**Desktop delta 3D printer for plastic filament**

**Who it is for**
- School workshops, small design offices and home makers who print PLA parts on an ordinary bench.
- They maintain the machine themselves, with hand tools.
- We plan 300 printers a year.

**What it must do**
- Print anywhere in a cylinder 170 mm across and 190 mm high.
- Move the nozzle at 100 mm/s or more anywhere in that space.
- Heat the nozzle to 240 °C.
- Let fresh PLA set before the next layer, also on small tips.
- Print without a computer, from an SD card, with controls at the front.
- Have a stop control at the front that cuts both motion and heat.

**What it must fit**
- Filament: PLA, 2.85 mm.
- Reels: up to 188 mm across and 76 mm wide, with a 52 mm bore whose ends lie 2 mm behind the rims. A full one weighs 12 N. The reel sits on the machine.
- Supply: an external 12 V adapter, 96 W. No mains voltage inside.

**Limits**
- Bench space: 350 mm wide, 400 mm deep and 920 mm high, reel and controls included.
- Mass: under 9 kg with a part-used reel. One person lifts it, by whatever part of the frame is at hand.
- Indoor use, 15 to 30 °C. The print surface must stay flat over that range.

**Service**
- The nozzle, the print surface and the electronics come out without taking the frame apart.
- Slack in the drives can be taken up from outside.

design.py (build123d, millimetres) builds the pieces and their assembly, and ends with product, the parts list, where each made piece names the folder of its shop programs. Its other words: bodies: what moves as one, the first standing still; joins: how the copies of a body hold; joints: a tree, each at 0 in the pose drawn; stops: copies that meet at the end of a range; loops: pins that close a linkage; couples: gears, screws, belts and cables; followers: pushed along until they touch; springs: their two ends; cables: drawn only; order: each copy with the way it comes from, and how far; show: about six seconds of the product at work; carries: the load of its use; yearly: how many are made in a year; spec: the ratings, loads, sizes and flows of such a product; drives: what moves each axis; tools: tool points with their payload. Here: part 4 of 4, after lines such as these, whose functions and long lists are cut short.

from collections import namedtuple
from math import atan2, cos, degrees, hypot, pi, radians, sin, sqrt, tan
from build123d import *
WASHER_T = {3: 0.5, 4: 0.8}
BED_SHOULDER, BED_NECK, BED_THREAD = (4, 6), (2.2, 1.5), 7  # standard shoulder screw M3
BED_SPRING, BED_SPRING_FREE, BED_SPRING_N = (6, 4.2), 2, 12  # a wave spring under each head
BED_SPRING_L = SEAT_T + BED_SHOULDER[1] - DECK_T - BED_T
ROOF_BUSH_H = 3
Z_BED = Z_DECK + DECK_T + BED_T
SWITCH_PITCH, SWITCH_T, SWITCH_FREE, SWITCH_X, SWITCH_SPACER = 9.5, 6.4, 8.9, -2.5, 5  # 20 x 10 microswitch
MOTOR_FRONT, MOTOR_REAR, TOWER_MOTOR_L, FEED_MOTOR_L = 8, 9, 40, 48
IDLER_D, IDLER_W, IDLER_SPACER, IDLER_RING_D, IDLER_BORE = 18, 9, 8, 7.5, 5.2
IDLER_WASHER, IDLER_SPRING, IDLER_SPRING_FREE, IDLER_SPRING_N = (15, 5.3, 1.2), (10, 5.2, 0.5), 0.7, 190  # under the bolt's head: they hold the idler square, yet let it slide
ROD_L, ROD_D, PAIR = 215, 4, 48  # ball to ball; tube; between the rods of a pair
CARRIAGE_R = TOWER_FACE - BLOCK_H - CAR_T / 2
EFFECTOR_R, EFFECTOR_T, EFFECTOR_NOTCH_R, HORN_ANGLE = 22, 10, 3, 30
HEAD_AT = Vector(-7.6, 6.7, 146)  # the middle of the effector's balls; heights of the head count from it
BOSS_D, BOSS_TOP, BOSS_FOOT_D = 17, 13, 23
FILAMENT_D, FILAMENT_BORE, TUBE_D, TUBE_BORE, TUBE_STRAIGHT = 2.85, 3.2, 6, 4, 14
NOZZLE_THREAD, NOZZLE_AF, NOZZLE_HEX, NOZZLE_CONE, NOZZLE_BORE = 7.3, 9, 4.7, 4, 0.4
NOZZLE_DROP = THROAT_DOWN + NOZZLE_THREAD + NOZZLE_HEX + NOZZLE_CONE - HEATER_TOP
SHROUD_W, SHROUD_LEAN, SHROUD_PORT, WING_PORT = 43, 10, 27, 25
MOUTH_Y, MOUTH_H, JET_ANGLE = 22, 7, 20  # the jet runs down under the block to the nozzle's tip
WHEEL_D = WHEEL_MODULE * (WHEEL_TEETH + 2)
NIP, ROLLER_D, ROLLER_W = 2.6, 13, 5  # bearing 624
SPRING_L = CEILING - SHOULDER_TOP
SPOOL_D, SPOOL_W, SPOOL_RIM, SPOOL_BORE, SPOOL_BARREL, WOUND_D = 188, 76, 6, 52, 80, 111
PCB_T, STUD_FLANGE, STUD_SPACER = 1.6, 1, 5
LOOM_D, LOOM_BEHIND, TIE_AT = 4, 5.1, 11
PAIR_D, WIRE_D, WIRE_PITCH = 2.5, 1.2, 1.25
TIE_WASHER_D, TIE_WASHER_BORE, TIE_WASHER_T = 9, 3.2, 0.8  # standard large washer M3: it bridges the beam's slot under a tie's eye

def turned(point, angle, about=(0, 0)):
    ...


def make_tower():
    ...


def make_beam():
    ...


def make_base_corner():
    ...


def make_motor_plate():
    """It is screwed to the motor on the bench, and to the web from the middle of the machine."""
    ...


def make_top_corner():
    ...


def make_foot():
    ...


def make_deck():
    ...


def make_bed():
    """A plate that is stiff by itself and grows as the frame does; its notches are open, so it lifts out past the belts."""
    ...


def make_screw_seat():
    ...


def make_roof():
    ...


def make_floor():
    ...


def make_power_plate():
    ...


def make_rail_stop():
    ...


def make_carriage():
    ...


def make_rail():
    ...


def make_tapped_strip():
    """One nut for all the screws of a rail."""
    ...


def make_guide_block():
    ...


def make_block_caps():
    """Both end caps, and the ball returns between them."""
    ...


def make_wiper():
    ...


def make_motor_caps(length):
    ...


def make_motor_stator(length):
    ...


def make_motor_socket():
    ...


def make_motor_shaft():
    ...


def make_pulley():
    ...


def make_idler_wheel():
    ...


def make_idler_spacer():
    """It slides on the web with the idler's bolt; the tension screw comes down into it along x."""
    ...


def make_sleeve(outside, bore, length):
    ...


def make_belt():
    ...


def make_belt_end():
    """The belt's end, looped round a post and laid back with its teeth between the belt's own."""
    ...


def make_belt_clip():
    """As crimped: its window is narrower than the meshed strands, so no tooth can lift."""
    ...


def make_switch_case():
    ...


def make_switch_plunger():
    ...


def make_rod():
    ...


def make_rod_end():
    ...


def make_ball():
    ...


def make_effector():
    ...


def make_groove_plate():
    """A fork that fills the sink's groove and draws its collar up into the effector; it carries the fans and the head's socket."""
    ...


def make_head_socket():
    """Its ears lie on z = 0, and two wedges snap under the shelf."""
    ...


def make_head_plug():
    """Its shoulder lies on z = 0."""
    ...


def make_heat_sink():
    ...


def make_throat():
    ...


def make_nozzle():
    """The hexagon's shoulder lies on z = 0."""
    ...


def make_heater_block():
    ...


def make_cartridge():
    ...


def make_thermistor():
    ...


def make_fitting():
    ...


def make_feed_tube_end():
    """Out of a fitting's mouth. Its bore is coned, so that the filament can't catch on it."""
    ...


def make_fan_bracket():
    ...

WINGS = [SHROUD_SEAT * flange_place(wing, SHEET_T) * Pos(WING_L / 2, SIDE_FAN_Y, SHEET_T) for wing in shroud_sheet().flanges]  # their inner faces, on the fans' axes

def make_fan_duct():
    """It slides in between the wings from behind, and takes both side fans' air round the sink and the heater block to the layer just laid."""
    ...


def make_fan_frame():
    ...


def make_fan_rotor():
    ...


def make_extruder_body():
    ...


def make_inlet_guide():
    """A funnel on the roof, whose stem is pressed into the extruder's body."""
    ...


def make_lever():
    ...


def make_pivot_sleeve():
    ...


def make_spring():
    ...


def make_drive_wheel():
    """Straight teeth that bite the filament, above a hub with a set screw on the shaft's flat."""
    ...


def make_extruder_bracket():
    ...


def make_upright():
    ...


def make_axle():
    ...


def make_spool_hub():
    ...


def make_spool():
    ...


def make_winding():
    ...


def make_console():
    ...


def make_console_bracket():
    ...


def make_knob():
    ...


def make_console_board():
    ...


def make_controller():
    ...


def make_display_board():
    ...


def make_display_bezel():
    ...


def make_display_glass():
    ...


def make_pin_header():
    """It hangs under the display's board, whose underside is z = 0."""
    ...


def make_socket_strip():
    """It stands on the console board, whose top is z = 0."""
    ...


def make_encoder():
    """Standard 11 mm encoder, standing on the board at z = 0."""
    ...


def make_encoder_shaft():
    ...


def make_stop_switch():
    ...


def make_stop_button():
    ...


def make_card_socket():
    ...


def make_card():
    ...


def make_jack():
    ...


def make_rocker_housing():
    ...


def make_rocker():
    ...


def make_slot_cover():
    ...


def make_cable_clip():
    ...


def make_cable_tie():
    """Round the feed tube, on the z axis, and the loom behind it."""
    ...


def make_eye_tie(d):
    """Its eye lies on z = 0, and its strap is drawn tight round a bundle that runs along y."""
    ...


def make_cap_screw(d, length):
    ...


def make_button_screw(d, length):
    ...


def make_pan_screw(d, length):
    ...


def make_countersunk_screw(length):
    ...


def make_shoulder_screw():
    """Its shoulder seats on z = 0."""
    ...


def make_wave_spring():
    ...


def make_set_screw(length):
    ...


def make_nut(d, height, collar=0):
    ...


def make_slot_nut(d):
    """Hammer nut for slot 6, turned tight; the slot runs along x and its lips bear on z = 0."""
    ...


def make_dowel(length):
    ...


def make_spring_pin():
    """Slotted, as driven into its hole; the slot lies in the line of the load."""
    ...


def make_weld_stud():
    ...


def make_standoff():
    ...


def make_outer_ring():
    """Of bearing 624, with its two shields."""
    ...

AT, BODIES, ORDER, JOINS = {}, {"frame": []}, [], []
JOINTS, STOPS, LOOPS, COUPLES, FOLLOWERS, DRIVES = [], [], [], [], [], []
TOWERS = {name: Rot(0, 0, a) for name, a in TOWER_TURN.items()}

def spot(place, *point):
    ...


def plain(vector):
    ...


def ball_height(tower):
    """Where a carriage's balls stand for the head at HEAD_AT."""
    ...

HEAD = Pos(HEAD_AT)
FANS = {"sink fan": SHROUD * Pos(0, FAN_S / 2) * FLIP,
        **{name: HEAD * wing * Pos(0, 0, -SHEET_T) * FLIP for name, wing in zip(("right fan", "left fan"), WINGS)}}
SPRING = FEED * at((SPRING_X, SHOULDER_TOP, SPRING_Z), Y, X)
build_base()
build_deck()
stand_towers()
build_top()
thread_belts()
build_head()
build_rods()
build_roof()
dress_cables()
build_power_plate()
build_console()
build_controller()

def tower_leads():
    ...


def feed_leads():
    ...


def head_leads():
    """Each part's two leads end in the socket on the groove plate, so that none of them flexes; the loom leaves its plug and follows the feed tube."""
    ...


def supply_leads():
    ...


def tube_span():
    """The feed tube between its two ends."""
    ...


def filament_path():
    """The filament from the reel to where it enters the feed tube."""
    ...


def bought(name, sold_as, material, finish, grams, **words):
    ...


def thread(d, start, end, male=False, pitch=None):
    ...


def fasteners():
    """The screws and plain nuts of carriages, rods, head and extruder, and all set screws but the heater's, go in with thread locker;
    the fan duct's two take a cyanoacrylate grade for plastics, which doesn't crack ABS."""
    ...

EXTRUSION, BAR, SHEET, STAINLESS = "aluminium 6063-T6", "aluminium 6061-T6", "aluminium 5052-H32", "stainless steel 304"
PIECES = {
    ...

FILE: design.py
    **bought("Shoulder screw", f"shoulder screw {BED_SHOULDER[0]} x {BED_SHOULDER[1]}, M3, hexagon socket, stainless A2", STAINLESS, "stainless steel", 1.7,
             threads=[thread(3, (0, 0, -BED_NECK[1]), (0, 0, -BED_THREAD), True)]),
    **bought("Wave spring", f"multi-turn wave spring {BED_SPRING[0]} x {BED_SHOULDER[0]}, free {BED_SPRING_FREE}, {BED_SPRING_N} N at {BED_SPRING_L:g}", "stainless spring steel 301", "stainless steel", 0.05),
    **bought("Roof bush", "round spacer M4 x 3, bore 4.2, outside 7, nylon", "PA6", "black plastic", 0.1),
    **{name: entry for d in (3, 4, 5) for name, entry in bought(f"Slot nut M{d}", f"hammer nut for profile 20, slot 6, M{d}, steel", "mild steel S235", "zinc steel", 1.3,
                                                                 threads=[thread(d, (0, 0, 1.3), (0, 0, -3.1))]).items()},
    **fasteners()}


def placed(name, piece):
    return [place * piece for place in AT[name]]


if __name__ == "__main__":
    assembly = Compound(children=[
        *placed("Tower", make_tower()),  # Tower
        *placed("Beam", make_beam()),  # Beam
        *placed("Base corner", make_base_corner()),  # Base corner
        *placed("Top corner", make_top_corner()),  # Top corner
        *placed("Foot", make_foot()),  # Foot
        *placed("Deck", make_deck()),  # Deck
        *placed("Bed", make_bed()),  # Bed
        *placed("Screw seat", make_screw_seat()),  # Screw seat
        *placed("Roof", make_roof()),  # Roof
        *placed("Floor", make_floor()),  # Floor
        *placed("Power plate", make_power_plate()),  # Power plate
        *placed("Motor plate", make_motor_plate()),  # Motor plate
        *placed("Idler spacer", make_idler_spacer()),  # Idler spacer
        *placed("Tapped strip", make_tapped_strip()),  # Tapped strip
        *placed("Rail stop", make_rail_stop()),  # Rail stop
        *placed("Carriage", make_carriage()),  # Carriage
        *placed("Effector", make_effector()),  # Effector
        *placed("Groove plate", make_groove_plate()),  # Groove plate
        *placed("Heat sink", make_heat_sink()),  # Heat sink
        *placed("Throat", make_throat()),  # Throat
        *placed("Nozzle", make_nozzle()),  # Nozzle
        *placed("Heater block", make_heater_block()),  # Heater block
        *placed("Fan bracket", make_fan_bracket()),  # Fan bracket
        *placed("Fan duct", make_fan_duct()),  # Fan duct
        *placed("Extruder body", make_extruder_body()),  # Extruder body
        *placed("Lever", make_lever()),  # Lever
        *placed("Pivot sleeve", make_pivot_sleeve()),  # Pivot sleeve
        *placed("Spring", make_spring()),  # Spring
        *placed("Drive wheel", make_drive_wheel()),  # Drive wheel
        *placed("Extruder bracket", make_extruder_bracket()),  # Extruder bracket
        *placed("Inlet guide", make_inlet_guide()),  # Inlet guide
        *placed("Upright", make_upright()),  # Upright
        *placed("Axle", make_axle()),  # Axle
        *placed("Spool hub", make_spool_hub()),  # Spool hub
        *placed("Console", make_console()),  # Console
        *placed("Console bracket", make_console_bracket()),  # Console bracket
        *placed("Knob", make_knob()),  # Knob
        *placed("Console board", make_console_board()),  # Console board
        *placed("Controller", make_controller()),  # Controller
        *placed("Tower motor caps", make_motor_caps(TOWER_MOTOR_L)),  # Tower motor caps
        *placed("Tower motor stator", make_motor_stator(TOWER_MOTOR_L)),  # Tower motor stator
        *placed("Tower motor socket", make_motor_socket()),  # Tower motor socket
        *placed("Tower motor shaft", make_motor_shaft()),  # Tower motor shaft
        *placed("Feed motor caps", make_motor_caps(FEED_MOTOR_L)),  # Feed motor caps
        *placed("Feed motor stator", make_motor_stator(FEED_MOTOR_L)),  # Feed motor stator
        *placed("Feed motor socket", make_motor_socket()),  # Feed motor socket
        *placed("Feed motor shaft", make_motor_shaft()),  # Feed motor shaft
        *placed("Rail", make_rail()),  # Rail
        *placed("Guide block", make_guide_block()),  # Guide block
        *placed("Block caps", make_block_caps()),  # Block caps
        *placed("Wiper", make_wiper()),  # Wiper
        *placed("Pulley", make_pulley()),  # Pulley
        *placed("Idler", make_idler_wheel()),  # Idler
        *placed("Idler bearing", make_sleeve(IDLER_RING_D, 5.05, IDLER_W)),  # Idler bearing
        *placed("Belt", make_belt()),  # Belt
        *placed("Belt end", make_belt_end()),  # Belt end
        *placed("Belt clip", make_belt_clip()),  # Belt clip
        *placed("End switch", make_switch_case()),  # End switch
        *placed("Switch plunger", make_switch_plunger()),  # Switch plunger
        *placed("Rod", make_rod()),  # Rod
        *placed("Rod end", make_rod_end()),  # Rod end
        *placed("Ball", make_ball()),  # Ball
        *placed("Heater cartridge", make_cartridge()),  # Heater cartridge
        *placed("Thermistor", make_thermistor()),  # Thermistor
        *placed("Tube fitting", make_fitting()),  # Tube fitting
        *placed("Feed tube end", make_feed_tube_end()),  # Feed tube end
        *placed("Head socket", make_head_socket()),  # Head socket
        *placed("Head plug", make_head_plug()),  # Head plug
        *placed("Fan frame", make_fan_frame()),  # Fan frame
        *placed("Fan rotor", make_fan_rotor()),  # Fan rotor
        *placed("Roller inner ring", make_sleeve(6.9, 4, ROLLER_W)),  # Roller inner ring
        *placed("Roller", make_outer_ring()),  # Roller
        *placed("Spool", make_spool()),  # Spool
        *placed("Filament", make_winding()),  # Filament
        *placed("Display board", make_display_board()),  # Display board
        *placed("Display bezel", make_display_bezel()),  # Display bezel
        *placed("Display glass", make_display_glass()),  # Display glass
        *placed("Pin header", make_pin_header()),  # Pin header
        *placed("Socket strip", make_socket_strip()),  # Socket strip
        *placed("Encoder", make_encoder()),  # Encoder
        *placed("Encoder shaft", make_encoder_shaft()),  # Encoder shaft
        *placed("Stop switch", make_stop_switch()),  # Stop switch
        *placed("Stop button", make_stop_button()),  # Stop button
        *placed("Card socket", make_card_socket()),  # Card socket
        *placed("Memory card", make_card()),  # Memory card
        *placed("Power socket", make_jack()),  # Power socket
        *placed("Socket nut", make_nut(12, 4.3)),  # Socket nut
        *placed("Power switch", make_rocker_housing()),  # Power switch
        *placed("Rocker", make_rocker()),  # Rocker
        *placed("Standoff", make_standoff()),  # Standoff
        *placed("Weld stud", make_weld_stud()),  # Weld stud
        *placed("Spacer M2x5", make_sleeve(4, 2.2, SWITCH_SPACER)),  # Spacer M2x5
        *placed("Spacer M3x5", make_sleeve(6, 3.2, STUD_SPACER)),  # Spacer M3x5
        *placed("Roof bush", make_sleeve(7, 4.2, ROOF_BUSH_H)),  # Roof bush
        *placed("Slot cover", make_slot_cover()),  # Slot cover
        *placed("Cable clip", make_cable_clip()),  # Cable clip
        *placed("Cable tie", make_cable_tie()),  # Cable tie
        *placed("Thin eye tie", make_eye_tie(PAIR_D)),  # Thin eye tie
        *placed("Thick eye tie", make_eye_tie(LOOM_D)),  # Thick eye tie
        *placed("Shoulder screw", make_shoulder_screw()),  # Shoulder screw
        *placed("Wave spring", make_wave_spring()),  # Wave spring
        *placed("Slot nut M3", make_slot_nut(3)),  # Slot nut M3
        *placed("Slot nut M4", make_slot_nut(4)),  # Slot nut M4
        *placed("Slot nut M5", make_slot_nut(5)),  # Slot nut M5
        *placed("Cap screw M3x8", make_cap_screw(3, 8)),  # Cap screw M3x8
        *placed("Cap screw M3x10", make_cap_screw(3, 10)),  # Cap screw M3x10
        *placed("Cap screw M3x12", make_cap_screw(3, 12)),  # Cap screw M3x12
        *placed("Cap screw M3x16", make_cap_screw(3, 16)),  # Cap screw M3x16
        *placed("Cap screw M4x10", make_cap_screw(4, 10)),  # Cap screw M4x10
        *placed("Cap screw M4x12", make_cap_screw(4, 12)),  # Cap screw M4x12
        *placed("Cap screw M5x20", make_cap_screw(5, 20)),  # Cap screw M5x20
        *placed("Cap screw M5x30", make_cap_screw(5, 30)),  # Cap screw M5x30
        *placed("Cap screw M8x16", make_cap_screw(8, 16)),  # Cap screw M8x16
        *placed("Bright cap screw M4x14", make_cap_screw(4, 14)),  # Bright cap screw M4x14
        *placed("Button screw M3x6", make_button_screw(3, 6)),  # Button screw M3x6
        *placed("Button screw M4x6", make_button_screw(4, 6)),  # Button screw M4x6
        *placed("Button screw M4x8", make_button_screw(4, 8)),  # Button screw M4x8
        *placed("Button screw M5x10", make_button_screw(5, 10)),  # Button screw M5x10
        *placed("Pan screw M2x16", make_pan_screw(2, 16)),  # Pan screw M2x16
        *placed("Pan screw M3x14", make_pan_screw(3, 14)),  # Pan screw M3x14
        *placed("Pan screw M3x22", make_pan_screw(3, 22)),  # Pan screw M3x22
        *placed("Countersunk screw M4x8", make_countersunk_screw(8)),  # Countersunk screw M4x8
        *placed("Set screw M3x3", make_set_screw(3)),  # Set screw M3x3
        *placed("Set screw M3x4", make_set_screw(4)),  # Set screw M3x4
        *placed("Set screw M3x5", make_set_screw(5)),  # Set screw M3x5
        *placed("Nut M3", make_nut(3, 2.4)),  # Nut M3
        *placed("Thin nut M4", make_nut(4, 2)),  # Thin nut M4
        *placed("Lock nut M4", make_nut(4, 3.2, 1.8)),  # Lock nut M4
        *placed("Lock nut M5", make_nut(5, 4.7, 1.5)),  # Lock nut M5
        *placed("Washer M3", make_sleeve(7, 3.2, WASHER_T[3])),  # Washer M3
        *placed("Washer M4", make_sleeve(9, 4.3, WASHER_T[4])),  # Washer M4
        *placed("Large washer M3", make_sleeve(TIE_WASHER_D, TIE_WASHER_BORE, TIE_WASHER_T)),  # Large washer M3
        *placed("Large washer M5", make_sleeve(*IDLER_WASHER)),  # Large washer M5
        *placed("Disc spring", make_sleeve(*IDLER_SPRING)),  # Disc spring
        *placed("Spring pin", make_spring_pin()),  # Spring pin
        *placed("Dowel 3x8", make_dowel(8)),  # Dowel 3x8
        *placed("Dowel 3x18", make_dowel(18)),  # Dowel 3x18
    ])


def head_at(x, y, z):
    """The three slides for the nozzle so far from where it stands."""
    goal = HEAD_AT + Vector(x, y, z)
    return {name: round(goal.Z + sqrt(ROD_L ** 2 - span.X ** 2 - span.Y ** 2) - ball_height(tower), 2)
            for name, tower in TOWERS.items() for span in [spot(tower, 0, CARRIAGE_R - EFFECTOR_R) - goal]}


LAYER_R, LAYER_STEPS, BEAD = 50, 24, 0.6
BEAD_H = HEAD_AT.Z - NOZZLE_DROP - Z_BED


def printing(step):
    """A stretch of a round layer: the wheel feeds what the bead takes, the filament turns the roller and the spool, the fans run."""
    angle = 360 * step / LAYER_STEPS
    fed = LAYER_R * radians(angle) * BEAD * BEAD_H / (pi * FILAMENT_D ** 2 / 4)
    wheels = {name: round(degrees(2 * fed / d), 2) for name, d in (("feed", WHEEL_D), ("roller", ROLLER_D), ("spool", WOUND_D))}
    return {"move": {**head_at(*turned((LAYER_R, 0), angle), 0), **wheels, **{name: 100 * step for name in FANS}}, "seconds": 0.125, "steady": True}


product = {
    "name": "Kossel Mini delta 3D printer",
    "yearly": 300,
    "pieces": PIECES,
    "bodies": BODIES,
    "joins": JOINS,
    "joints": JOINTS,  # a slide's range is its rail's; the firmware keeps the three together, with the nozzle within 170 across and 190 high
    "stops": STOPS,
    "loops": LOOPS,
    "couples": COUPLES,
    "followers": FOLLOWERS,
    "drives": DRIVES,
    "tools": [{"on": "Nozzle-1", "at": plain(spot(HEAD, 0, 0, -NOZZLE_DROP)), "payload_kg": 0.1}],
    "carries": [{"on": ["Axle-1"], "newtons": 12}],  # a full reel
    "springs": [{"copy": "Spring-1", "from": ["lever", plain(SPRING.position)], "to": ["frame", plain(spot(SPRING, 0, 0, SPRING_L))]}],

    # Rails: 12 V, 8 A from an outside adapter, by the barrel socket and the rocker switch to the controller. There two 10 A relays in series feed the heater
    #   by a 5 A fuse and the motors by a 4 A fuse; a 1 A fuse feeds the fans, the relays' coils and a step-down converter, which gives
    #   5 V, 0.25 A of its 0.5 A for the processor, the drivers' logic and the console; 3.3 V, 0.1 A on the console board for the card.
    # Motors A, B, C: an A4988 module with its heat sink each, 1.2 A a phase, by a four-core cable from the plug on the motor's rear cap.
    # Feed motor: the fourth A4988, by four single leads down the rear tower. No motor has a brake or an encoder.
    # End switches A, B, C: normally closed, to three inputs, by two leads each down their towers' side slots.
    # Heater 3.3 A and side fans 0.14 A: a low-side MOSFET each; sink fan 0.07 A: always on; thermistor: an analogue input.
    #   They end in the head's socket; from its plug one sleeved loom follows the feed tube and runs down the rear tower.
    #   On the controller the heater (VH), the sink fan (PH) and the side fans (KK) have a plug series each; thermistor and switches take XH.
    #   If the block overheats, or doesn't follow its MOSFET, the processor drops both relays.
    # The leads of each tower pass through its base corner over the floor, 19 or more from belt and pulley, and are tied to the beam beside the motor.
    # Display, knob, card, beeper and stop button: a 20-way ribbon. The stop button resets the processor, so both relays drop and cut
    #   motors and heater; they stay open until the knob is pressed. Each is then closed alone first, to prove that the other cuts.
    # USB: a type B socket on the controller, by an ESD clamp to the serial bridge; it takes no current from the host.
    "cables": [*filament_path(), *tube_span(), *tower_leads(), *feed_leads(), *head_leads(), *supply_leads()],
    "order": ORDER,
    "show": [{"move": {**{joint["name"]: joint["range"][1] - 0.2 for joint in JOINTS if joint["name"] in TOWERS}, "knob": 120}, "seconds": 1.5},
             {"move": head_at(LAYER_R, 0, 0), "seconds": 1.5},
             *[printing(step + 1) for step in range(LAYER_STEPS)],
             {"move": head_at(0, 0, 20), "seconds": 0.5}, {"move": head_at(0, 0, 0), "seconds": 0.3}],
    "spec": {"grams": 7900, "volts": 12, "watts": 96, "hot": {"Heater cartridge-1": 240},
             "flows": [{"of": "molten PLA", "in": plain(spot(HEAD, 0, 0, BOSS_TOP)), "out": plain(spot(HEAD, 0, 0, 0.3 - NOZZLE_DROP)), "bore": NOZZLE_BORE},
                       *[{"of": "air", "in": plain(spot(HEAD * wing, 0, WING_PORT / 3)), "out": plain(spot(HEAD, 0, MOUTH_Y + 1, (MOUTH_Y + 1) * tan(radians(JET_ANGLE)) - NOZZLE_DROP)), "bore": 5}
                         for wing in WINGS]]},
}
